People who make coffee for two to four at home want to steep coarse grounds in hot water, press the grounds down and pour at the table from the same vessel. They need a hand-operated French press. They want to watch the brew, hold the pot safely with one hand, pour with the lid on and wash everything at the sink. If the vessel breaks, they should be able to change it themselves.

The retailer asks for gold-coloured trim with black touch parts, and will take 100,000 a year. The press must stand in an ordinary kitchen cupboard with its plunger down.

The maker produces pressed-metal and moulded kitchenware. It has no vacuum coating plant, and cannot mould solid sections thicker than 14 mm.

| Need | Target or limit |
| --- | --- |
| Water and grounds in one brew | at least 700 ml |
| Height, plunger down | at most 240 mm |
| Footprint, with handle and spout | at most 190 x 120 mm |
| Empty mass | at most 700 g |
| Finger room at the middle of the handle | at least 35 mm |
| Lifting load, including jerks | 50 N |
| Push on the plunger, also off centre | 40 N |
| Water temperature | up to 100 °C |
| Spout while steeping | covered, to hold heat and splashes |
| Cleaning | vessel and filter come apart without tools |
| Factory cost | at most 9 euros |

**Design reasoning**

**What the hand and the water ask**

The filled press weighs about 1.33 kg (590 g empty plus 740 g of brew), or 13 N. The 50 N lift therefore covers a jerk of more than three times its weight. The 40 N push spreads over the bore as 40 / 5,542 mm² = 7 kPa under the filter. The push may also land on the edge of the knob, which bends the rod.

**1. A glass that fits the cupboard**

The vessel is a bought borosilicate beaker: clear, and able to take boiling water. It is 88 mm outside, 84 mm in the bore and 169 mm high.

- A 70 mm bore needs 182 mm of depth for 700 ml, against 134 mm here. With the same lid and base, the press becomes about 256 mm high, over the limit.
- A 100 mm bore pushes the base out to 122 mm, also over the limit.

**2. Holding a glass that varies by 1 mm**

Glass at this price comes gauged to ±0.5 mm, outside and in the bore. A round steel ring made for 88 mm would have to stretch for an 88.5 mm glass: 0.5 / 88 x 193,000 MPa = 1,100 MPa, far past yield. A clamp band with a screw would cope, but it adds pieces and has to be set again each time the glass goes in.

So the frame is an oval ring of 0.8 mm stainless 304 that bends instead of stretching. Its sides are 86.8 mm apart inside, and the glass spreads them. The grip is estimated at 60 to 170 N in all. At a friction of 0.3 the glass then pulls out with 18 to 51 N, which is more than the whole filled press weighs.

A closed sleeve would hide the coffee and bring the press to about 700 g, right at its limit. The ring is therefore cut away to sloping bands, roughly 20 mm deep. One blank with one weld also costs less than separate hoops and uprights.

**3. A foot that lets the frame move**

The base is black polypropylene, 106 mm across and 14 mm high. Four tabs on the frame pass through its floor and fold under it. They sit about 45° off the main axes, where the ring hardly changes radius as it spreads. The well leaves the frame's sides free up to a radius of 45.4 mm.

**4. A handle within the moulding limit**

A straight handle of 100 mm makes the press about 204 mm long, over the limit. A closed bow gives 164 mm. A round grip 20 mm thick cannot be moulded solid here, and two shells would add a piece and a seam that holds washing water. The bow is one solid phenolic moulding with an oval section of 20.6 x 13.8 mm at the middle. Its ends widen to 15 mm but are hollowed for the inserts, and the knob's core leaves at most about 13.6 mm solid.

Two M3 screws from inside the frame hold it, 100 mm apart. A 50 N load on the glass's axis, 47 mm from the joint, pulls the upper screw with 50 x 47 / 100 = 23.5 N. The screw heads lie in dimples in a flat that stands 2 mm off the glass.

**5. A filter edge that follows the bore**

A rigid filter must enter an 83.5 mm bore, so in one of 84.5 mm it leaves 0.5 mm a side. The mesh openings are 0.15 mm, and grounds would pass round the edge. Instead, a ring-shaped coil spring presses the turned-up mesh rim outward with an estimated 25 N in all. Friction is then about 25 x 0.3 = 7.5 N, enough to hold up a plunger of about 1 N while the coffee steeps.

The mesh is clamped between two 0.8 mm stainless plates. The lower one is also the hand wheel: its hub screws up the rod and squeezes the stack against a lock nut.

**6. Rod and stops**

The rod is 5 mm stainless wire with M5 ends. A 40 N push on the knob's edge, 17.8 mm off axis, gives 712 Nmm. On the 4.0 mm thread core that is 112 MPa of bending, or about 115 MPa with the direct push, against a yield of about 205 MPa. An M4 thread would see about 234 MPa and bend.

Downward, the knob lands on the rod guide. Upward, the lock nut meets the guide's lower end. The stroke is 115.9 mm.

**7. A lid that pours, and what it gives up**

A thin steel cap gives the gold face, and a polypropylene liner does the work. Its flange rests on the glass, and eleven fins centre it with about 0.5 mm a side. Its skirt has nine slits. Turned to the spout they let coffee through; turned away, plain wall stands there.

The skirt ends 24 mm below the rim, where the spout starts to open; one of 18 mm would leave 6 mm uncovered. It is a baffle and no seal, with about 1.8 mm free round its foot. The raised filter's spring stops 0.4 mm under it, so the rod guide and its socket in the liner also reach 6 mm deeper than a skirt of 18 mm would ask. That costs 33 ml of brew, and the 740 ml left still meets the target. It also keeps the middle of the spring 3 mm below the start of the spout at the top of the stroke. With the shorter guide it would stand 3 mm above, where the filter's edge may not close.

With the plunger down, the knob sits on the lid, so filter friction also keeps the lid on during pouring: an estimated 3 N at least, against under 2 N of lid and plunger. This has yet to be tried in a wet glass.

**8. Gold without a vacuum**

Vacuum coating would have to be bought outside, with transport and a second margin. Brass plate on a nickel strike under clear stoved lacquer is chosen instead; its price, and whether the maker can plate in house, must still be settled. It asks for washing by hand.

**How each piece is made**

- Frame: pierced, dimpled and blanked from strip, rolled, butt welded, polished and coated. One thickness throughout.
- Lid cap: blanked, drawn shallow, pierced, polished and coated. Its rim stays straight until the liner is in.
- Base, liner, rod guide: injection moulded in polypropylene, with draft, and with ribs under the first two. The liner's slits lie parallel to one slide.
- Handle, knob: black phenolic, moulded round brass inserts on plain pins.
- Spiral plate, cross plate: blanked, formed, then pierced, tumbled and passivated.
- Lock nut, hub: cold headed and tapped.
- Rod: wire straightened, cut, chamfered and threaded.
- Bought: beaker, mesh, coil spring, M3 x 6 button-head screws, M3 and M5 inserts.

Mould cavities and cycle times for 100,000 a year are still to be worked out.

**Order of assembly**

1. Screw the handle to the coated frame from inside.
2. Seat the frame in the base and fold the four tabs.
3. Push in the beaker, spout opposite the handle.
4. Roll the cap onto the liner and snap in the guide.
5. Screw the rod into the knob with thread locker, so that the knob stays on when the filter is undone.
6. Pass the rod through the lid and run on the lock nut.
7. Wind the spring through the spiral plate's slots and weld its ends together. Stake the hub into the cross plate.
8. Add spiral plate, mesh and cross plate, and tighten by hand.
9. Lower the plunger and lid into the glass and run one full stroke.

**Check against the brief**

| Target | Verdict |
| --- | --- |
| 700 ml | Met: about 740 ml under the raised mesh, 730 ml in the narrowest bore |
| Height 240 mm | Met: 208.5 mm |
| Footprint 190 x 120 mm | Met: 164 x 106 mm |
| 700 g | Met: 590 g |
| Finger room 35 mm at the middle | Met: 39 mm to the frame's face, about 42 mm to the glass. The bow narrows to 30 mm from that face at 30 mm above and below the middle |
| 50 N lift | To be tested; the handle works out at about 10 MPa |
| 40 N push | To be tested; the rod works out at about 115 MPa |
| 100 °C | To be tested, mainly the polypropylene pieces under load |
| Spout covered | Met: with the slits turned away, the skirt's plain wall reaches down to the start of the spout |
| Apart without tools | To be tested: the filter unscrews by hand, but the glass's pull-out force is an estimate |
| 9 euros | Not costed; pieces, coating and assembly must be priced before release. Served by the one-piece frame, gauged stock glass and solid handle |

Weak spots I accept:

- The mesh stops 18 mm above the glass floor, so about 100 ml of grounds and coffee stay below it. The hub, the lowest point, stops at 11.7 mm.
- Spring and bore tolerances spread the plunger's friction over an estimated 3 to 12 N.
One I don't accept: a replacement glass of 87 mm would be held too lightly and could slide out, with hot coffee and grounds in it, when the press is tipped past level to empty it, while one of 89 mm goes in stiffly. So the maker sells the gauged 88 mm beaker as a spare, and the base's floor carries the sunk mark Ø88, which is read when the glass is out. The leaflet and the spare's box say that no other size may go in. Still to be tested is whether the smallest gauged beaker, 87.5 mm, stays in when wet, since its 18 N of hold rests on an estimated grip and friction. Below a friction of about 0.2 a full one would slip, and the frame must then be drawn narrower.

design.py (build123d, millimetres) builds the pieces and their assembly, and ends with product, the parts list, where each made piece names the folder of its shop programs. Its other words: bodies: what moves as one, the first standing still; joins: how the copies of a body hold; joints: a tree, each at 0 in the pose drawn; holds_by: the pair that keeps a setting, or hand, or load; lifts_off: kept on by its weight, or free to be pulled out; flexible: thin and springy; stops: copies that meet at the end of a range; order: each copy with the way it comes from, and how far; show: about six seconds of the product at work; set: formed after fitting; comes_out: pulls right out; in_place: wound, tied or threaded where it sits; carries: the load of its use; yearly: how many are made in a year; spec: the ratings, loads, sizes and flows of such a product.

FILE: design.py
"""French press, 800 ml: a glass beaker in a gold band frame, with lid and mesh plunger."""
from functools import cache
from math import acos, atan2, cos, degrees, radians, sin, tan

from build123d import *


# Mouldings
WALL, DRAFT, ROOT = 2, 1, 0.6  # wall, degrees of draft, radius of inside corners

# Base
BASE_R, BASE_TOP_R, BASE_H, BASE_EDGE = 53, 52.2, 14, 1.5
BASE_X = -0.5  # centred on the frame, which stands off the glass behind the handle
FLOOR_Z, SEAT_PLAY, WELL_R = 5, 0.3, 45.4  # the well in which frame and glass stand leaves the frame's sides room to spread
RIBS, RIB_T, RIB_H, RIB_RING_R = 8, 1.2, 2.4, 16  # two between each pair of tabs
MARK_R, MARK_W, MARK_BAR, MARK_DEEP = 4, 1.5, 13, 0.4  # the glass's diameter, sunk in the floor on which it stands
MARK_RINGS = [(-11, 0), (0, 3.2), (0, -3.2), (11, 3.2), (11, -3.2)]  # the diameter sign's ring, then two eights

# Beaker: 800 ml stand at the root of the spout
GLASS_R, GLASS_T, GLASS_H, GLASS_LIP = 44, 2, 169, 0.8
GLASS_HEEL = 6
# The top: depth under the rim, flare of the wall, reach of the spout
FLARE = [(24, 0, 0), (22, 0.1, 1), (19, 0.4, 4.2), (15, 0.9, 8.6), (10, 1.4, 13.6), (5, 2, 17), (0, 2.5, 19.5)]
SPOUT_V = [(0, 1), (4, 0.8), (10, 0.4), (17, 0.14), (24, 0.04), (32, 0)]  # degrees from the tip, share of the reach
SPOUT_LIP = [(34, GLASS_H), (46, GLASS_H - 3.5), (70, GLASS_H - 19.5)]  # the lip falls toward the tip
RIM_Z = FLOOR_Z + GLASS_H

# Frame: one sheet, rolled oval and drawn free: the glass spreads its sides, and they grip it.
# Its butt weld lies in the far flank and is polished flush
FRAME_T, GRIP = 0.8, 0.6  # a side: it presses a glass of 88 +/- 0.5 with 60 to 170 N in all, and takes one of 89
FRAME_R = GLASS_R - GRIP
FRONT, FRONT_ANGLE, FLANK, BACK_R = 1.4, 94, 6.5, 40.5  # the front bow's centre and half its arc, the flat flanks, the back bows
LAND_X, LAND_HALF, LAND_R = 46, 7, 10  # the flat behind the handle
DIMPLE_D, DIMPLE_H, SCREW_HOLE = 6.5, 2, 3.3  # sinks a screw head below the land
TAB_W, TAB_FOLD, TAB_BEND, TAB_ANGLE = 6, 4.5, 0.8, 45  # four, where the ring keeps its radius as it spreads
SLOT_W, SLOT_PLAY, SLOT_SLIDE = 2, 0.35, 0.7  # play outside a tab, and at each of its edges
# Edges of the bands on one side: degrees from the spout, height above the table
TOP_EDGE = [(0, 101), (12, 103), (26, 110), (52, 123.5), (74, 132), (98, 139), (121, 143.5), (150, 146), (180, 146.5)]
BIG_WINDOW = [(180, 124.5), (150, 124.3), (121, 123), (98, 119.5), (74, 113), (52, 104), (38, 96.5), (32.5, 87.5),
              (37, 78.5), (50, 71), (73, 61.5), (94, 55.5), (117, 51), (144, 47.5), (180, 46)]
LOW_WINDOW = [(0, 77), (15, 71.5), (30, 60.5), (50, 49.5), (73, 41), (96, 34.2)]
FOOT_RING_Z = 30

# Handle: its section is oval, as thick as a solid moulding can be; a round one takes gas-assisted moulding
HANDLE_Z, HANDLE_HALF = 85.5, 50
# Degrees from the middle, radius of the bow, half its thickness, half its width
HANDLE_ROWS = [(0, 49.3, 10.3, 6.9), (22.5, 50.5, 10, 6.9), (45, 51.6, 9.5, 6.9), (67.5, 51.1, 9.4, 6.9), (90, HANDLE_HALF, 9.8, 7.5)]
DIMPLE_PLAY, BUSH_D, BUSH_L = 0.2, 4, 6  # an M3 insert is moulded into each end
BUSH_PIN_D, BUSH_PIN_OUT = 2.4, 2.5  # the mould's pin passes the insert's minor diameter of 2.46 and stands out behind it
SCREW_D, SCREW_L, SCREW_HEAD_D, SCREW_HEAD_H = 3, 6, 5.7, 1.65  # ISO 7380 M3 button head; its tip stays inside the insert
SCREW_ZS = (HANDLE_Z + HANDLE_HALF, HANDLE_Z - HANDLE_HALF)

# Rod
ROD_D, ROD_L = 5, 176
PITCH, LOW_THREAD, TOP_THREAD, ROD_CHAMFER = 0.8, 20, 10, 0.5  # M5 x 0.8 at both ends

# Lid, heights from the glass rim
CAP_R, CAP_FOOT_R, CAP_FOOT, CAP_H, CAP_CROWN, CAP_EDGE = 47.6, 48.4, 0.6, 8.3, 1.1, 1.5
CAP_T, CAP_LIP_R, CAP_CURL, CAP_HOLE = 0.5, 46.6, 1.1, 10.5  # the rim is rolled in under the liner
SKIRT_R, SKIRT_H, SKIRT_T, SKIRT_DRAFT = 40.5, 24, 1.8, 0.25  # down to the root of the spout
SLITS, SLIT_W, SLIT_PITCH, SLIT_TOP, SLIT_H = 9, 1.6, 3.4, 1.5, 13
SEAT_R, SOCKET_R, SOCKET_DROP, GATE_FLAT = 44.7, 6.4, 18.5, 47.4
LID_RIBS, LID_RIB_T, LID_RIB_Z = 6, 1.4, 2.2  # carry the hand's push once the knob is down
FIN_STEP, FIN_H, FIN_LEAD, FIN_PLAY = 30, 3.5, 1.5, 0.5  # fins round the skirt's root centre the lid in the mouth
COLLAR_R, COLLAR_H, COLLAR_EDGE = 7.6, 3.6, 2.4
COLLAR_DRAFT = 0.15  # its flat faces slope to leave the mould
GUIDE_R, GUIDE_PLAY, GUIDE_DRAFT = 4.5, 0.35, 0.32
BARB, BARB_H, BARB_TIP_R, LEG_GAP, LEG_L = 0.7, 2.5, 3.6, 2, 18
SOCKET_PLAY, SNAP_PLAY = 0.25, 0.3  # on the diameter, and over the barbs
COLLAR_Z = CAP_H + CAP_CROWN
GUIDE_NECK = COLLAR_Z + SOCKET_DROP + SNAP_PLAY
GUIDE_END = GUIDE_NECK + BARB_H

# Knob, heights from its foot
KNOB_Z = RIM_Z + COLLAR_Z + COLLAR_H
KNOB_FOOT_R, KNOB_SEAM_R, KNOB_SEAM, KNOB_R, KNOB_H = 6.8, 17.3, 13.5, 17.8, 21.5
KNOB_WAIST, KNOB_SHOULDER = 15.7, (15.6, 18.5)
KNOB_STEP, KNOB_CORE = 0.2, 5  # the step that makes the seam; the depth of the hole beyond the insert
INSERT_D, INSERT_L = 6, 8  # M5 insert, moulded in; its knurl is left off
INSERT_PIN_D = 4.1  # the mould's pin passes the insert's minor diameter of 4.13

# Filter, heights from the top of the cross plate
FILTER_Z, MESH_H = 25, 8.4
RIM_OVER, PRELOAD = 1.8, 0.25  # free, the rim is so much larger than the bore; mesh and spring are each drawn PRELOAD into what they press on
BORE_R = GLASS_R - GLASS_T
MESH_R = BORE_R + PRELOAD
MESH_T, MESH_HOLE, MESH_BEND = 0.25, 11, 3
CROSS_R, CROSS_T, RIM_R, RIM_SLOPE = 38.5, 0.8, 35.5, 30
CROSS_BEND = MESH_BEND + CROSS_T
WINDOWS, WINDOW_R0, WINDOW_R1, SPOKE_W, WINDOW_CORNER = 3, 11, 31, 13, 3
SPIRAL_R, SPIRAL_T, PLATE_BEND, DISH_R0, DISH_R1, DISH_H = 39.5, 0.8, 2.4, 29, 34.5, 5.5
DOME_R0, DOME_R1, DOME_H = 6, 8.5, 0.75
FLOW_HOLES = [(14.5, 4.5, 12), (23, 8, 12)]  # radius of their circle, diameter, count
COILS, WIRE_D, COIL_D = 60, 0.7, 4.4  # presses the mesh on the bore with about 25 N in all
COIL_SLOT_R, COIL_SLOT_L, COIL_SLOT_W = 37, 2.6, 1.4  # the coil is screwed through these, and slides in them as the ring is squeezed
RING_R = MESH_R - MESH_T + PRELOAD - (COIL_D + WIRE_D) / 2
COIL_FREE = 256  # longer than the ring: out of the glass, the slots' outer ends keep it preloaded
HUB_R, HUB_H, HUB_EDGE, HUB_AF, HUB_PLAY = 6, 5.5, 1, 8, 0.2  # tapped M5
NECK_R, NECK_BORE_R, LIP_R, LIP_H = 3.6, 2.8, 5, 0.6  # the lip stays clear under the dome, so that the two plates pinch the mesh
NUT_AF, NUT_HEX, NUT_R, NUT_H, NUT_NOSE = 10, 5, 4.5, 10, 1.6  # tapped M5, with a hexagon for the fingers
NUT_Z = FILTER_Z + MESH_T + DOME_H + SPIRAL_T
ROD_Z = FILTER_Z - CROSS_T - HUB_H
STROKE = RIM_Z + COLLAR_Z - GUIDE_END - NUT_Z - NUT_H

UP = (Align.CENTER, Align.CENTER, Align.MIN)
CORNER = (Align.MIN, Align.MIN)


def polar(r, angle, z=0):
    return Vector(r * cos(radians(angle)), r * sin(radians(angle)), z)


def curve(points, start, end):
    """A smooth line through the points, which starts and ends at those angles."""
    return Edge.make_spline(list(map(Vector, points)), [polar(1, start), polar(1, end)], scale=False)


def corners(sketch, *points):
    """The corners of a sketch that lie nearest to the points."""
    return [sketch.vertices().sort_by_distance(p)[0] for p in points]


# The frame in plan: the front bow, then on each side a flank, a back bow, a tangent and a rounded corner, and the land
LAND_CENTRE = Vector(LAND_R - LAND_X, -LAND_HALF)
BACK_CENTRE = Vector(FRONT, 0) + polar(FRAME_R - BACK_R, -FRONT_ANGLE) + polar(FLANK, -FRONT_ANGLE - 90)
REACH = BACK_CENTRE - LAND_CENTRE
LAND_ANGLE = degrees(atan2(REACH.Y, REACH.X) + acos((BACK_R - LAND_R) / REACH.length))
BACK_ANGLE = 180 - FRONT_ANGLE - LAND_ANGLE
TABS = [(Pos(x, side * y) * Rot(Z=-side * angle), r) for side in (1, -1)
        for x, y, angle, r in ((FRONT, 0, TAB_ANGLE, FRAME_R), (BACK_CENTRE.X, BACK_CENTRE.Y, 180 - TAB_ANGLE, BACK_R))]


@cache
def frame_line(out):
    """Half the plan from spout to handle, so far outside the frame's inner face."""
    with BuildLine(mode=Mode.PRIVATE) as line:
        front = CenterArc((FRONT, 0), FRAME_R + out, 0, -FRONT_ANGLE)
        back = CenterArc(BACK_CENTRE, BACK_R + out, -FRONT_ANGLE, -BACK_ANGLE)
        corner = CenterArc(LAND_CENTRE, LAND_R + out, LAND_ANGLE - 180, -LAND_ANGLE)
        Line(front @ 1, back @ 0)
        Line(back @ 1, corner @ 0)
        Line(corner @ 1, (-LAND_X - out, 0))
    return line.wire()


@cache
def frame_plan(out):
    return Face(Wire([*frame_line(out).edges(), *frame_line(out).mirror(Plane.XZ).edges()]))


HALF_GIRTH = frame_line(FRAME_T / 2).length


def flat_edges():
    """Top edge, big window and low window of one side, unrolled: x along the sheet from the spout."""
    top, big, low = ([(HALF_GIRTH * a / 180, z) for a, z in edge] for edge in (TOP_EDGE, BIG_WINDOW, LOW_WINDOW))
    top_edge, big_window, arch = curve(top, 0, 0), curve(big, 180, 0), curve(low, 0, -18)
    with BuildLine(mode=Mode.PRIVATE):
        end = TangentArc(low[-1], (low[-1][0] - 0.7, FOOT_RING_Z), tangent=arch % 1)
        sill = Line(end @ 1, (0, FOOT_RING_Z))
    return [top_edge], [big_window], [arch, end, sill]


def wrapped(edges, steps=48):
    """The sheet's cut edge, rolled round both sides of the frame."""
    middle, faces = frame_line(FRAME_T / 2), []
    for edge in edges:
        flat = [edge @ (k / steps) for k in range(steps + 1)]
        places = [(middle @ (p.X / HALF_GIRTH) + Vector(0, 0, p.Y), (middle % (p.X / HALF_GIRTH)).cross(Vector(0, 0, 1))) for p in flat]
        rails = [Edge.make_spline([p + n * side for p, n in places], parameters=list(range(steps + 1))) for side in (-1, 1)]
        faces.append(Face.make_surface_from_curves(*rails))
    return Shell(faces + [face.mirror(Plane.XZ) for face in faces])


def dimple(play=0):
    return Solid.make_cone(DIMPLE_D / 2 + DIMPLE_H + play, DIMPLE_D / 2 + play, DIMPLE_H)


def tab(r, folded):
    arc, under = degrees(TAB_W / (r + FRAME_T / 2)), FLOOR_Z - WALL
    outer, foot = r + FRAME_T, under - (FRAME_T if folded else TAB_FOLD)
    with BuildPart(mode=Mode.PRIVATE) as strip:
        with BuildSketch(Plane.XZ.rotated((0, 0, -arc / 2))) as section:
            Polygon((r, FLOOR_Z), (r, foot), (outer, foot), (outer, FLOOR_Z), align=None)
            if folded:
                with Locations((outer - TAB_FOLD - 0.5, foot)):
                    Rectangle(TAB_FOLD + 0.5, FRAME_T, align=CORNER)
                fillet(corners(section.sketch_local, (outer, foot)), TAB_BEND + FRAME_T)
                fillet(corners(section.sketch_local, (r, under)), TAB_BEND)
        revolve(axis=Axis.Z, revolution_arc=arc)
    return strip.part


def make_frame(folded=True):
    """A ring cut away to bands, with a dimple under each end of the handle and tabs that fold under the base."""
    with BuildPart() as ring:
        with BuildSketch(Plane.XY.offset(FLOOR_Z)):
            add(frame_plan(FRAME_T))
            add(frame_plan(0), mode=Mode.SUBTRACT)
        extrude(amount=GLASS_H)
    bands = ring.part.solid()
    for edges in flat_edges():
        bands = ShapeList(bands.split(wrapped(edges), keep=Keep.ALL)).sort_by(lambda s: s.bounding_box().min.Z)[0]
    with BuildPart() as frame:
        add(bands)
        for x, mode in ((LAND_X + FRAME_T, Mode.ADD), (LAND_X, Mode.SUBTRACT)):
            add([Pos(-x, 0, z) * Rot(Y=-90) * dimple() for z in SCREW_ZS], mode=mode)
        with Locations([Plane((-LAND_X, 0, z), z_dir=(1, 0, 0)) for z in SCREW_ZS]):
            Hole(SCREW_HOLE / 2, depth=2 * DIMPLE_H)
        add([place * tab(r, folded) for place, r in TABS])
    return frame.part


def tab_slots():
    with BuildPart(mode=Mode.PRIVATE) as slots:
        with BuildSketch(Plane.XY.offset(FLOOR_Z - WALL)):
            with Locations([place * Pos(X=r + FRAME_T + SLOT_PLAY - SLOT_W / 2) for place, r in TABS]):
                Rectangle(SLOT_W, TAB_W + 2 * SLOT_SLIDE)
        extrude(amount=WALL)
    return slots.part


def well_plan(out):
    """Room for the frame, free and spread."""
    with BuildSketch(mode=Mode.PRIVATE) as plan:
        add(frame_plan(FRAME_T + SEAT_PLAY + out))
        Circle(WELL_R + out)
    return plan.face()


def make_base():
    """A hollow foot with a well for the frame, ribbed underneath."""
    under = FLOOR_Z - WALL
    with BuildPart() as base:
        with Locations((BASE_X, 0)):
            Cone(BASE_R, BASE_TOP_R, BASE_H, align=UP)
            fillet(base.edges().sort_by(Axis.Z)[-1], BASE_EDGE)
            Cone(BASE_R - WALL, BASE_TOP_R - WALL + 0.3, BASE_H - WALL, align=UP, mode=Mode.SUBTRACT)
        extrude(Pos(Z=under) * well_plan(WALL - 0.2), BASE_H - WALL - under, dir=(0, 0, 1), taper=-DRAFT)
        extrude(Pos(Z=FLOOR_Z) * well_plan(0), BASE_H - FLOOR_Z, dir=(0, 0, 1), taper=-DRAFT, mode=Mode.SUBTRACT)
        with BuildSketch(Plane.XY.offset(under)):
            with PolarLocations(RIB_RING_R, RIBS, 180 / RIBS):
                Rectangle(WELL_R + 0.5 - RIB_RING_R, RIB_T, align=(Align.MIN, Align.CENTER))
            Circle(RIB_RING_R + RIB_T / 2)
            Circle(RIB_RING_R - RIB_T / 2, mode=Mode.SUBTRACT)
        extrude(amount=-RIB_H, taper=DRAFT)
        fillet(base.edges().filter_by_position(Axis.Z, BASE_H - WALL, BASE_H - WALL), WALL / 4)
        add(tab_slots(), mode=Mode.SUBTRACT)
        with BuildSketch(Plane.XY.offset(FLOOR_Z - MARK_DEEP)):
            with Locations(*MARK_RINGS):
                Circle(MARK_R)
                Circle(MARK_R - MARK_W, mode=Mode.SUBTRACT)
            with Locations(MARK_RINGS[0]):
                Rectangle(MARK_W, MARK_BAR, rotation=-30)
        extrude(amount=MARK_DEEP, mode=Mode.SUBTRACT)
    return base.part


def glass_top(inset):
    """The flared top with its spout, so far inside the outer face."""
    half, sections = SPOUT_V[-1][0], []
    shares = [(-a, share) for a, share in SPOUT_V[:0:-1]] + SPOUT_V
    for depth, flare, reach in FLARE:
        z, r, reach = GLASS_H - depth, GLASS_R + flare - inset, reach - min(reach, inset) * 0.55
        back = Edge.make_three_point_arc(polar(r, half, z), polar(r, 180, z), polar(r, -half, z))
        if reach:
            spout = curve([polar(r + reach * share, a, z) for a, share in shares], 90 - half, 90 + half)
        else:
            spout = Edge.make_three_point_arc(polar(r, -half, z), polar(r, 0, z), polar(r, half, z))
        sections.append(Wire([spout, back]))
    return Solid.make_loft(sections)


def make_beaker():
    outside, inside = glass_top(0), glass_top(GLASS_T)
    with BuildPart() as beaker:
        Cylinder(GLASS_R, GLASS_H - FLARE[0][0], align=UP)
        fillet(beaker.edges().sort_by(Axis.Z)[0], GLASS_HEEL)
        offset(amount=-GLASS_T, openings=beaker.faces().sort_by(Axis.Z)[-1])
        add(outside - inside)
        with BuildSketch(Plane.XZ):
            with BuildLine():
                add(curve(SPOUT_LIP, 0, -35))
                Polyline(SPOUT_LIP[-1], (SPOUT_LIP[-1][0], GLASS_H + 5), (SPOUT_LIP[0][0], GLASS_H + 5), SPOUT_LIP[0])
            make_face()
        extrude(amount=GLASS_R, both=True, mode=Mode.SUBTRACT)
        fillet([e for e in beaker.edges() if e.bounding_box().min.Z > GLASS_H - 16 and e.length > 2 * GLASS_T], GLASS_LIP)
    return beaker.part


# The handle lies on its side, its two ends on x = 0
BOW = [(180 - a, *row) for a, *row in HANDLE_ROWS[:0:-1]] + [(180 + a, *row) for a, *row in HANDLE_ROWS]
HANDLE_ENDS = [Pos(Y=side * HANDLE_HALF) * Rot(Y=-90) for side in (1, -1)]


def end_core():
    """The hollows in one end of the handle: the dimple's seat, the insert, and the end of the pin that carries it in the mould."""
    with BuildPart(mode=Mode.PRIVATE) as core:
        add(dimple(DIMPLE_PLAY))
        Cylinder(BUSH_D / 2, DIMPLE_H + BUSH_L, align=UP)
        Cylinder(BUSH_PIN_D / 2, DIMPLE_H + BUSH_L + BUSH_PIN_OUT, align=UP)
    return core.part


def make_handle():
    """One solid moulding, with no seam or hollow for washing water."""
    with BuildPart() as handle:
        add(Solid.make_loft([Wire.make_ellipse(wide, thick, Plane(polar(r, a), (0, 0, -1), polar(1, a + 90))) for a, r, thick, wide in BOW]))
        add([end * end_core() for end in HANDLE_ENDS], mode=Mode.SUBTRACT)
    return handle.part


def make_handle_screw():
    with BuildPart() as screw:
        Cylinder(SCREW_HEAD_D / 2, SCREW_HEAD_H, align=UP)
        fillet(screw.edges().sort_by(Axis.Z)[-1], 1.4)
        with Locations((0, 0, -SCREW_L)):
            Cylinder(SCREW_D / 2, SCREW_L, align=UP)
        with BuildSketch(Plane.XY.offset(SCREW_HEAD_H)):
            RegularPolygon(1, 6, major_radius=False)
        extrude(amount=-1.1, mode=Mode.SUBTRACT)
    return screw.part


def cap_section(inset, drop=0, corner=None):
    """Half the lid's section, solid, so far inside the cap's outer face; with a drop the rim runs straight on."""
    slope = (CAP_FOOT_R - CAP_R) / (CAP_H - CAP_FOOT)
    edge, foot = ((CAP_R - inset + slope * (CAP_H - z), z) for z in (CAP_H - inset, CAP_FOOT + inset - drop))
    with BuildSketch(mode=Mode.PRIVATE) as section:
        with BuildLine():
            TangentArc((0, COLLAR_Z - inset), edge, tangent=(1, 0))
            Polyline(edge, foot, (0, foot[1]), (0, COLLAR_Z - inset))
        make_face()
        fillet(corners(section, edge), corner or CAP_EDGE - inset)
        if not drop:
            fillet(corners(section, foot), CAP_CURL - inset)
    return section.sketch


def make_lid_cap(drop=0):
    with BuildPart() as cap:
        with BuildSketch(Plane.XZ):
            add(cap_section(0, drop))
            add(cap_section(CAP_T, drop and drop + CAP_T), mode=Mode.SUBTRACT)
            Rectangle(CAP_LIP_R, CAP_H / 2, align=CORNER, mode=Mode.SUBTRACT)
        revolve(axis=Axis.Z)
        Hole(CAP_HOLE / 2)
    return cap.part


def slit_cutters():
    with BuildPart(mode=Mode.PRIVATE) as slits:
        with BuildSketch(Plane.YZ.offset(SKIRT_R / 2)):
            with Locations((0, -SLIT_TOP - SLIT_H / 2)), GridLocations(SLIT_PITCH, 0, SLITS, 1):
                Rectangle(SLIT_W, SLIT_H)
        extrude(amount=SKIRT_R / 2)
    return slits.part


def lid_hollows():
    """Half the section of the rooms under the liner's skin, inside and outside the skirt."""
    with BuildSketch(mode=Mode.PRIVATE) as rooms:
        Polygon((SOCKET_R, 0), (SKIRT_R - SKIRT_T, 0), (SKIRT_R - SKIRT_T - 0.1, COLLAR_Z), (SOCKET_R + 0.15, COLLAR_Z), align=None)
        Polygon((SKIRT_R, 0), (SEAT_R, 0), (SEAT_R - 0.2, COLLAR_Z), (SKIRT_R + 0.1, COLLAR_Z), align=None)
        add(cap_section(CAP_T + WALL, drop=2 * WALL, corner=ROOT), mode=Mode.INTERSECT)
        fillet(rooms.vertices().filter_by_position(Axis.Y, WALL, COLLAR_Z), ROOT)
    return rooms.sketch


def lid_rib(*outline):
    """A rib that thickens toward the skin."""
    thin, thick = (LID_RIB_T / 2 - tan(radians(DRAFT / 2)) * depth for depth in (COLLAR_Z + FIN_H + FIN_LEAD, 0))
    with BuildPart(mode=Mode.PRIVATE) as rib:
        with BuildSketch(Plane.XZ):
            Polygon(*outline, align=None)
        extrude(amount=LID_RIB_T, both=True)
        with BuildSketch(Plane.YZ):
            Polygon((-thin, -FIN_H - FIN_LEAD), (thin, -FIN_H - FIN_LEAD), (thick, COLLAR_Z), (-thick, COLLAR_Z), align=None)
        extrude(amount=CAP_R, mode=Mode.INTERSECT)
    return rib.part

def make_lid_liner():
    """A skin that lies against the cap and is open underneath for washing. Its rim lies on the glass, centred by fins.
    The skirt is a baffle before the spout, and no seal: turned to the spout, its slits open the way for pouring."""
    bore, skirt, skin = GUIDE_R + SOCKET_PLAY / 2, SKIRT_R - SKIRT_T / 2, CAP_H - CAP_T - WALL / 2
    mouth = BORE_R + FLARE[-1][1] - FIN_PLAY
    rib = lid_rib((SOCKET_R - 1, LID_RIB_Z), (skirt, LID_RIB_Z), (skirt, skin), (SOCKET_R - 1, skin + CAP_CROWN))
    fin = lid_rib((skirt, -FIN_H - FIN_LEAD), (mouth - 0.35, -FIN_H), (mouth, 0), (SEAT_R + 0.5, 0), (SEAT_R + 0.5, skin), (skirt, skin))
    with BuildPart() as liner:
        with BuildSketch(Plane.XZ):
            add(cap_section(CAP_T, corner=CAP_EDGE))
            Rectangle(CAP_LIP_R - 0.2, WALL, align=CORNER)
            add(lid_hollows(), mode=Mode.SUBTRACT)
            Polygon((0, 0), (0, -SOCKET_DROP), (SOCKET_R - 0.2, -SOCKET_DROP), (SOCKET_R, 0), align=None)
            Polygon((SKIRT_R, 0), (SKIRT_R - SKIRT_T, 0), (SKIRT_R - SKIRT_T + SKIRT_DRAFT, -SKIRT_H), (SKIRT_R - SKIRT_DRAFT, -SKIRT_H), align=None)
            Polygon((0, -SOCKET_DROP), (bore, -SOCKET_DROP), (bore + 0.26, COLLAR_Z), (0, COLLAR_Z), align=None, mode=Mode.SUBTRACT)
        revolve(axis=Axis.Z)
        with PolarLocations(0, LID_RIBS, FIN_STEP):
            add(rib)
        add([Rot(Z=angle) * fin for angle in range(FIN_STEP, 360, FIN_STEP)])  # none between the slits
        split(bisect_by=Plane.YZ.offset(-GATE_FLAT))
        add(slit_cutters(), mode=Mode.SUBTRACT)
    return liner.part


def guide_bore():
    r = (ROD_D + GUIDE_PLAY) / 2
    return Pos(Z=-GUIDE_END) * Solid.make_cone(r + GUIDE_DRAFT, r, GUIDE_END + COLLAR_H)


def make_rod_guide():
    """Two legs spring together to pass the liner's socket, and their barbs catch under it."""
    bore = guide_bore()
    with BuildPart() as guide:
        with BuildSketch(Plane.XZ) as section:
            Polygon((0, COLLAR_H), (0, -GUIDE_NECK), (GUIDE_R, -GUIDE_NECK), (GUIDE_R, 0), (CAP_HOLE / 2, 0), (COLLAR_R, COLLAR_DRAFT),
                    (COLLAR_R, COLLAR_H - COLLAR_DRAFT), (BARB_TIP_R, COLLAR_H), align=None)
            fillet(corners(section.sketch_local, (COLLAR_R, COLLAR_H)), COLLAR_EDGE)
        revolve(axis=Axis.Z)
        with Locations((0, BARB, -GUIDE_END), (0, -BARB, -GUIDE_END)):
            Cone(BARB_TIP_R, GUIDE_R, BARB_H, align=UP)
        add(bore, mode=Mode.SUBTRACT)
        with Locations((0, 0, -GUIDE_END)):
            Box(2 * COLLAR_R, LEG_GAP, LEG_L, align=UP, mode=Mode.SUBTRACT)
    return guide.part


def make_knob():
    """One solid moulding round its insert."""
    seat, tip = INSERT_D / 2, INSERT_L + KNOB_CORE
    with BuildPart() as knob:
        with BuildSketch(Plane.XZ):
            with BuildLine():
                TangentArc((0, KNOB_H), KNOB_SHOULDER, tangent=(1, 0))
                TangentArc((KNOB_R, KNOB_WAIST), KNOB_SHOULDER, tangent=(0, 1))
                TangentArc((KNOB_R, KNOB_WAIST), (KNOB_SEAM_R, KNOB_SEAM), tangent=(0, -1))
                Polyline((KNOB_SEAM_R, KNOB_SEAM), (KNOB_SEAM_R - KNOB_STEP, KNOB_SEAM), (KNOB_FOOT_R, 0), (seat, 0), (seat, INSERT_L),
                         (INSERT_PIN_D / 2, INSERT_L), (INSERT_PIN_D / 2 - 0.1, tip), (0, tip), (0, KNOB_H))
            make_face()
        revolve(axis=Axis.Z)
    return knob.part


def make_insert(d=INSERT_D, length=INSERT_L, thread=ROD_D):
    with BuildPart() as insert:
        Cylinder(d / 2, length, align=(Align.CENTER, Align.CENTER, Align.MAX))
        Hole(thread / 2)
    return insert.part


def make_handle_insert():
    return make_insert(BUSH_D, BUSH_L, SCREW_D)


def make_rod():
    with BuildPart() as rod:
        Cylinder(ROD_D / 2, ROD_L, align=UP)
        chamfer(rod.edges().filter_by(GeomType.CIRCLE), ROD_CHAMFER)
    return rod.part


def make_lock_nut():
    with BuildPart() as nut:
        Cylinder(NUT_R, NUT_H, align=UP)
        fillet(nut.edges().sort_by(Axis.Z)[-1], NUT_NOSE)
        with BuildSketch():
            RegularPolygon(NUT_AF / 2, 6, major_radius=False)
        extrude(amount=NUT_HEX)
        Hole(ROD_D / 2)
    return nut.part


def dish(underside, thickness, bend):
    """A round pressing of even thickness above the line of its underside."""
    with BuildPart(mode=Mode.PRIVATE) as pressing:
        with BuildSketch(Plane.XZ):
            with BuildLine():
                FilletPolyline(underside, radius=bend)
                offset(amount=thickness, side=Side.LEFT)
            make_face()
        revolve(axis=Axis.Z)
    return pressing.part


def rim_line(depth, to_r):
    """The underside of a flat disc with a sloping rim, so far below the cross plate's top."""
    knee = RIM_R + depth * tan(radians(RIM_SLOPE / 2))
    return [(0, -depth), (knee, -depth), (to_r, (to_r - knee) * tan(radians(RIM_SLOPE)) - depth)]


SPIRAL_LINE = [(0, DOME_H), (DOME_R0, DOME_H), (DOME_R1, 0), (DISH_R0, 0), (DISH_R1, DISH_H), (SPIRAL_R, DISH_H)]
SPIRAL_HOLES = [(0, ROD_D + 0.3, 1), *FLOW_HOLES]


def make_spiral_plate():
    with BuildPart() as plate:
        add(dish(SPIRAL_LINE, SPIRAL_T, PLATE_BEND))
        for r, d, count in SPIRAL_HOLES:
            with PolarLocations(r, count):
                Hole(d / 2)
        with BuildSketch(Plane.XY.offset(DISH_H)):
            with PolarLocations(COIL_SLOT_R, COILS):
                SlotOverall(COIL_SLOT_L, COIL_SLOT_W)
        extrude(amount=SPIRAL_T, mode=Mode.SUBTRACT)
    return plate.part


def make_rim_spring():
    """A plain helix, screwed through the spiral plate's edge slots into a ring; its two ends are then welded together."""
    path = [polar(RING_R - COIL_D / 2 * cos(radians(a)), a / COILS, COIL_D / 2 * sin(radians(a))) for a in range(0, 360 * COILS, 30)]
    wire = Edge.make_spline(path, periodic=True).trim(0, 0.9999)
    with BuildPart() as spring:
        with BuildSketch(Plane(wire @ 0, z_dir=wire % 0)):
            Circle(WIRE_D / 2)
        sweep(path=wire, is_frenet=True)
    return spring.part


def make_mesh():
    with BuildPart() as mesh:
        add(dish([*rim_line(0, MESH_R), (MESH_R, MESH_H)], MESH_T, MESH_BEND))
        Hole(MESH_HOLE / 2)
    return mesh.part


def cross_windows():
    with BuildSketch(mode=Mode.PRIVATE) as windows:
        Circle(WINDOW_R1)
        Circle(WINDOW_R0, mode=Mode.SUBTRACT)
        with PolarLocations(0, WINDOWS):
            Rectangle(CROSS_R, SPOKE_W, align=(Align.MIN, Align.CENTER), mode=Mode.SUBTRACT)
        fillet(windows.vertices(), WINDOW_CORNER)
        RegularPolygon((HUB_AF + HUB_PLAY) / 2, 6, major_radius=False)
    return windows.sketch


def make_cross_plate():
    with BuildPart() as plate:
        add(dish(rim_line(CROSS_T, CROSS_R + 1), CROSS_T, CROSS_BEND))
        Cylinder(CROSS_R, 2 * MESH_H, mode=Mode.INTERSECT)
        extrude(cross_windows(), -CROSS_T, mode=Mode.SUBTRACT)
    return plate.part


def make_hub(neck=(LIP_R, LIP_H)):
    """Its hexagon keys it to the cross plate, and its neck is staked over to a lip."""
    with BuildPart() as hub:
        with Locations((0, 0, -CROSS_T - HUB_H)):
            Cylinder(HUB_R, HUB_H, align=UP)
        fillet(hub.edges().sort_by(Axis.Z)[0], HUB_EDGE)
        with BuildSketch():
            RegularPolygon(HUB_AF / 2, 6, major_radius=False)
        extrude(amount=-CROSS_T)
        Cylinder(*neck, align=UP)
        Cylinder(NECK_BORE_R, neck[1], align=UP, mode=Mode.SUBTRACT)
        Hole(ROD_D / 2)
    return hub.part


if __name__ == "__main__":
    screw, bush = make_handle_screw(), make_handle_insert()
    seats = [Pos(-LAND_X - DIMPLE_H, 0, z) * Rot(Y=90) for z in SCREW_ZS]
    assembly = Compound(children=[
        make_base(),  # Base-1
        make_frame(),  # Frame-1
        Pos(-LAND_X - FRAME_T, 0, HANDLE_Z) * Rot(X=90) * make_handle(),  # Handle-1
        *[seat * Pos(Z=-FRAME_T) * bush for seat in seats],  # Handle insert
        *[seat * screw for seat in seats],  # Handle screw
        Pos(Z=FLOOR_Z) * make_beaker(),  # Beaker-1
        Pos(Z=RIM_Z) * make_lid_liner(),  # Lid liner-1
        Pos(Z=RIM_Z) * make_lid_cap(),  # Lid cap-1
        Pos(Z=RIM_Z + COLLAR_Z) * make_rod_guide(),  # Rod guide-1
        Pos(Z=KNOB_Z) * make_knob(),  # Knob-1
        Pos(Z=KNOB_Z + INSERT_L) * make_insert(),  # Insert-1
        Pos(Z=ROD_Z) * make_rod(),  # Rod-1
        Pos(Z=NUT_Z) * make_lock_nut(),  # Lock nut-1
        Pos(Z=FILTER_Z + MESH_T) * make_spiral_plate(),  # Spiral plate-1
        Pos(Z=FILTER_Z + MESH_T + DISH_H + SPIRAL_T / 2) * make_rim_spring(),  # Rim spring-1
        Pos(Z=FILTER_Z) * make_mesh(),  # Mesh-1
        Pos(Z=FILTER_Z) * make_cross_plate(),  # Cross plate-1
        Pos(Z=FILTER_Z) * make_hub(),  # Hub-1
    ])


def m5(male, start, end):
    return {"male": male, "d": ROD_D, "pitch": PITCH, "from": [0, 0, start], "to": [0, 0, end]}


STEEL = "stainless steel 304"
product = {
    "name": "French press, 800 ml",
    "yearly": 100000,
    "pieces": {
        "Base": {"folder": "base", "material": "PP", "finish": "black plastic"},
        "Frame": {"folder": "frame", "material": STEEL, "finish": "gold", "set": True, "flexible": True},
        "Handle": {"folder": "handle", "material": "bakelite", "finish": "black plastic"},
        "Handle insert": {"bought": "INSERT M3x6"},
        "Handle screw": {"bought": "ISO7380 M3x6", "material": STEEL, "finish": "stainless steel"},
        "Beaker": {"bought": "borosilicate beaker with spout 88 x 169, 800 ml, outside and bore within +/- 0.5", "material": "glass", "finish": "clear", "grams": 229},
        "Lid liner": {"folder": "lid_liner", "material": "PP", "finish": "black plastic"},
        "Lid cap": {"folder": "lid_cap", "material": STEEL, "finish": "gold", "set": True},
        "Rod guide": {"folder": "rod_guide", "material": "PP", "finish": "black plastic"},
        "Knob": {"folder": "knob", "material": "bakelite", "finish": "black plastic"},
        "Insert": {"bought": "INSERT M5x8"},
        "Rod": {"folder": "rod", "material": STEEL, "finish": "stainless steel", "threads": [m5(True, 0, LOW_THREAD), m5(True, ROD_L, ROD_L - TOP_THREAD)]},
        "Lock nut": {"folder": "lock_nut", "material": STEEL, "finish": "stainless steel", "threads": [m5(False, 0, NUT_H)]},
        "Spiral plate": {"folder": "spiral_plate", "material": STEEL, "finish": "stainless steel"},
        "Rim spring": {"bought": f"cut-to-length compression spring {WIRE_D} x {COIL_D + WIRE_D:.1f}, {COILS} turns, {COIL_FREE} long free",
                       "material": "stainless spring steel 301", "finish": "stainless steel", "grams": 2.5, "flexible": True},
        "Mesh": {"bought": f"woven filter screen, 100 mesh, {2 * BORE_R + RIM_OVER} across free, for an {2 * BORE_R} mm bore",
                 "material": STEEL, "finish": "stainless steel", "grams": 3, "flexible": True},
        "Cross plate": {"folder": "cross_plate", "material": STEEL, "finish": "stainless steel"},
        "Hub": {"folder": "hub", "material": STEEL, "finish": "stainless steel", "set": True, "threads": [m5(False, -CROSS_T - HUB_H, 0)]},
    },
    "bodies": {
        "holder": ["Base-1", "Frame-1", "Handle-1", "Handle insert-1", "Handle insert-2", "Handle screw-1", "Handle screw-2"],
        "glass": ["Beaker-1"],
        "lid": ["Lid liner-1", "Lid cap-1", "Rod guide-1"],
        "plunger": ["Knob-1", "Insert-1", "Rod-1", "Lock nut-1", "Spiral plate-1", "Rim spring-1", "Mesh-1", "Cross plate-1", "Hub-1"],
    },
    "joins": [
        ["Frame-1", "Base-1", "stake"],
        ["Handle-1", "Handle insert-1", "overmould"],
        ["Handle-1", "Handle insert-2", "overmould"],
        ["Lid cap-1", "Lid liner-1", "crimp"],
        ["Rod guide-1", "Lid liner-1", "snap"],
        ["Knob-1", "Insert-1", "overmould"],
        ["Rod-1", "Insert-1", "glue"],  # thread locker, so that the knob stays on when the filter is unscrewed
        ["Hub-1", "Cross plate-1", "stake"],
    ],
    "joints": [
        {"name": "glass", "type": "turn-slide", "on": "holder", "moves": "glass", "at": [0, 0, FLOOR_Z], "axis": [0, 0, 1], "range": [0, TOP_EDGE[-1][1]],
         "comes_out": True, "holds_by": ["Frame-1", "Beaker-1"]},
        {"name": "lid", "type": "turn-slide", "on": "glass", "moves": "lid", "at": [0, 0, RIM_Z], "axis": [0, 0, 1], "range": [0, GLASS_H],
         "comes_out": True, "lifts_off": True},
        {"name": "plunger", "type": "turn-slide", "on": "lid", "moves": "plunger", "at": [0, 0, KNOB_Z], "axis": [0, 0, 1], "range": [0, STROKE],
         "holds_by": ["Mesh-1", "Beaker-1"]},
    ],
    "stops": [
        {"joint": "glass.slide", "at": 0, "between": ["Beaker-1", "Base-1"]},
        {"joint": "lid.slide", "at": 0, "between": ["Lid liner-1", "Beaker-1"]},
        {"joint": "plunger.slide", "at": 0, "between": ["Knob-1", "Rod guide-1"]},
        {"joint": "plunger.slide", "at": STROKE, "between": ["Lock nut-1", "Rod guide-1"]},
    ],
    "order": [
        {"put": ["Base-1"]},
        {"group": "cage", "steps": [
            {"put": ["Frame-1"]},
            {"group": "handle", "steps": [{"put": ["Handle-1"]}, {"put": ["Handle insert-1", "Handle insert-2"], "from": [1, 0, 0], "travel": 10}]},
            {"put": ["@handle"], "from": [-1, 0, 0], "travel": 20},
            {"put": ["Handle screw-1", "Handle screw-2"], "from": [1, 0, 0], "travel": 20},
        ]},
        {"put": ["@cage"], "from": [0, 0, 1], "travel": 30},
        {"put": ["Beaker-1"], "from": [0, 0, 1], "travel": 150},
        {"group": "press", "steps": [
            {"put": ["Lid liner-1"]},
            {"put": ["Lid cap-1"], "from": [0, 0, 1], "travel": 20},
            {"put": ["Rod guide-1"], "from": [0, 0, 1], "travel": 36},
            {"group": "stem", "steps": [
                {"put": ["Insert-1"]},
                {"put": ["Knob-1"], "from": [0, 0, 1], "travel": 15},
                {"put": ["Rod-1"], "from": [0, 0, -1], "travel": 15},
            ]},
            {"put": ["@stem"], "from": [0, 0, 1], "travel": ROD_L},
            {"put": ["Lock nut-1"], "from": [0, 0, -1], "travel": 30},
            {"group": "spiral", "steps": [{"put": ["Spiral plate-1"]}, {"put": ["Rim spring-1"], "in_place": "wound"}]},
            {"put": ["@spiral"], "from": [0, 0, -1], "travel": 25},
            {"put": ["Mesh-1"], "from": [0, 0, -1], "travel": 25},
            {"group": "cross", "steps": [{"put": ["Cross plate-1"]}, {"put": ["Hub-1"], "from": [0, 0, -1], "travel": 10}]},
            {"put": ["@cross"], "from": [0, 0, -1], "travel": 20},
        ]},
        {"put": ["@press"], "from": [0, 0, 1], "travel": 165},
    ],
    "show": [
        {"move": {"plunger.slide": STROKE}, "seconds": 1.2},
        {"move": {"lid.turn": 180}, "seconds": 1},
        {"move": {"plunger.slide": 0}, "seconds": 2.8},
        {"move": {"lid.turn": 0}, "seconds": 1},
    ],
    "carries": [{"on": ["Knob-1"], "newtons": 40}],
    "spec": {
        "size": [164, 106, 208],
        "grams": 590,
        "flows": [{"of": "water", "bar": 0.04, "in": [20, 0, 100], "out": [GLASS_R - 1, 0, RIM_Z - 12], "open": {"lid.turn": 0}}],
        "loads": [{"on": "Handle-1", "newtons": 50, "way": [0, 0, 1], "at": [-LAND_X - HANDLE_HALF, 0, HANDLE_Z]},
                  {"joint": "plunger.slide", "newtons": 40}],
    },
}
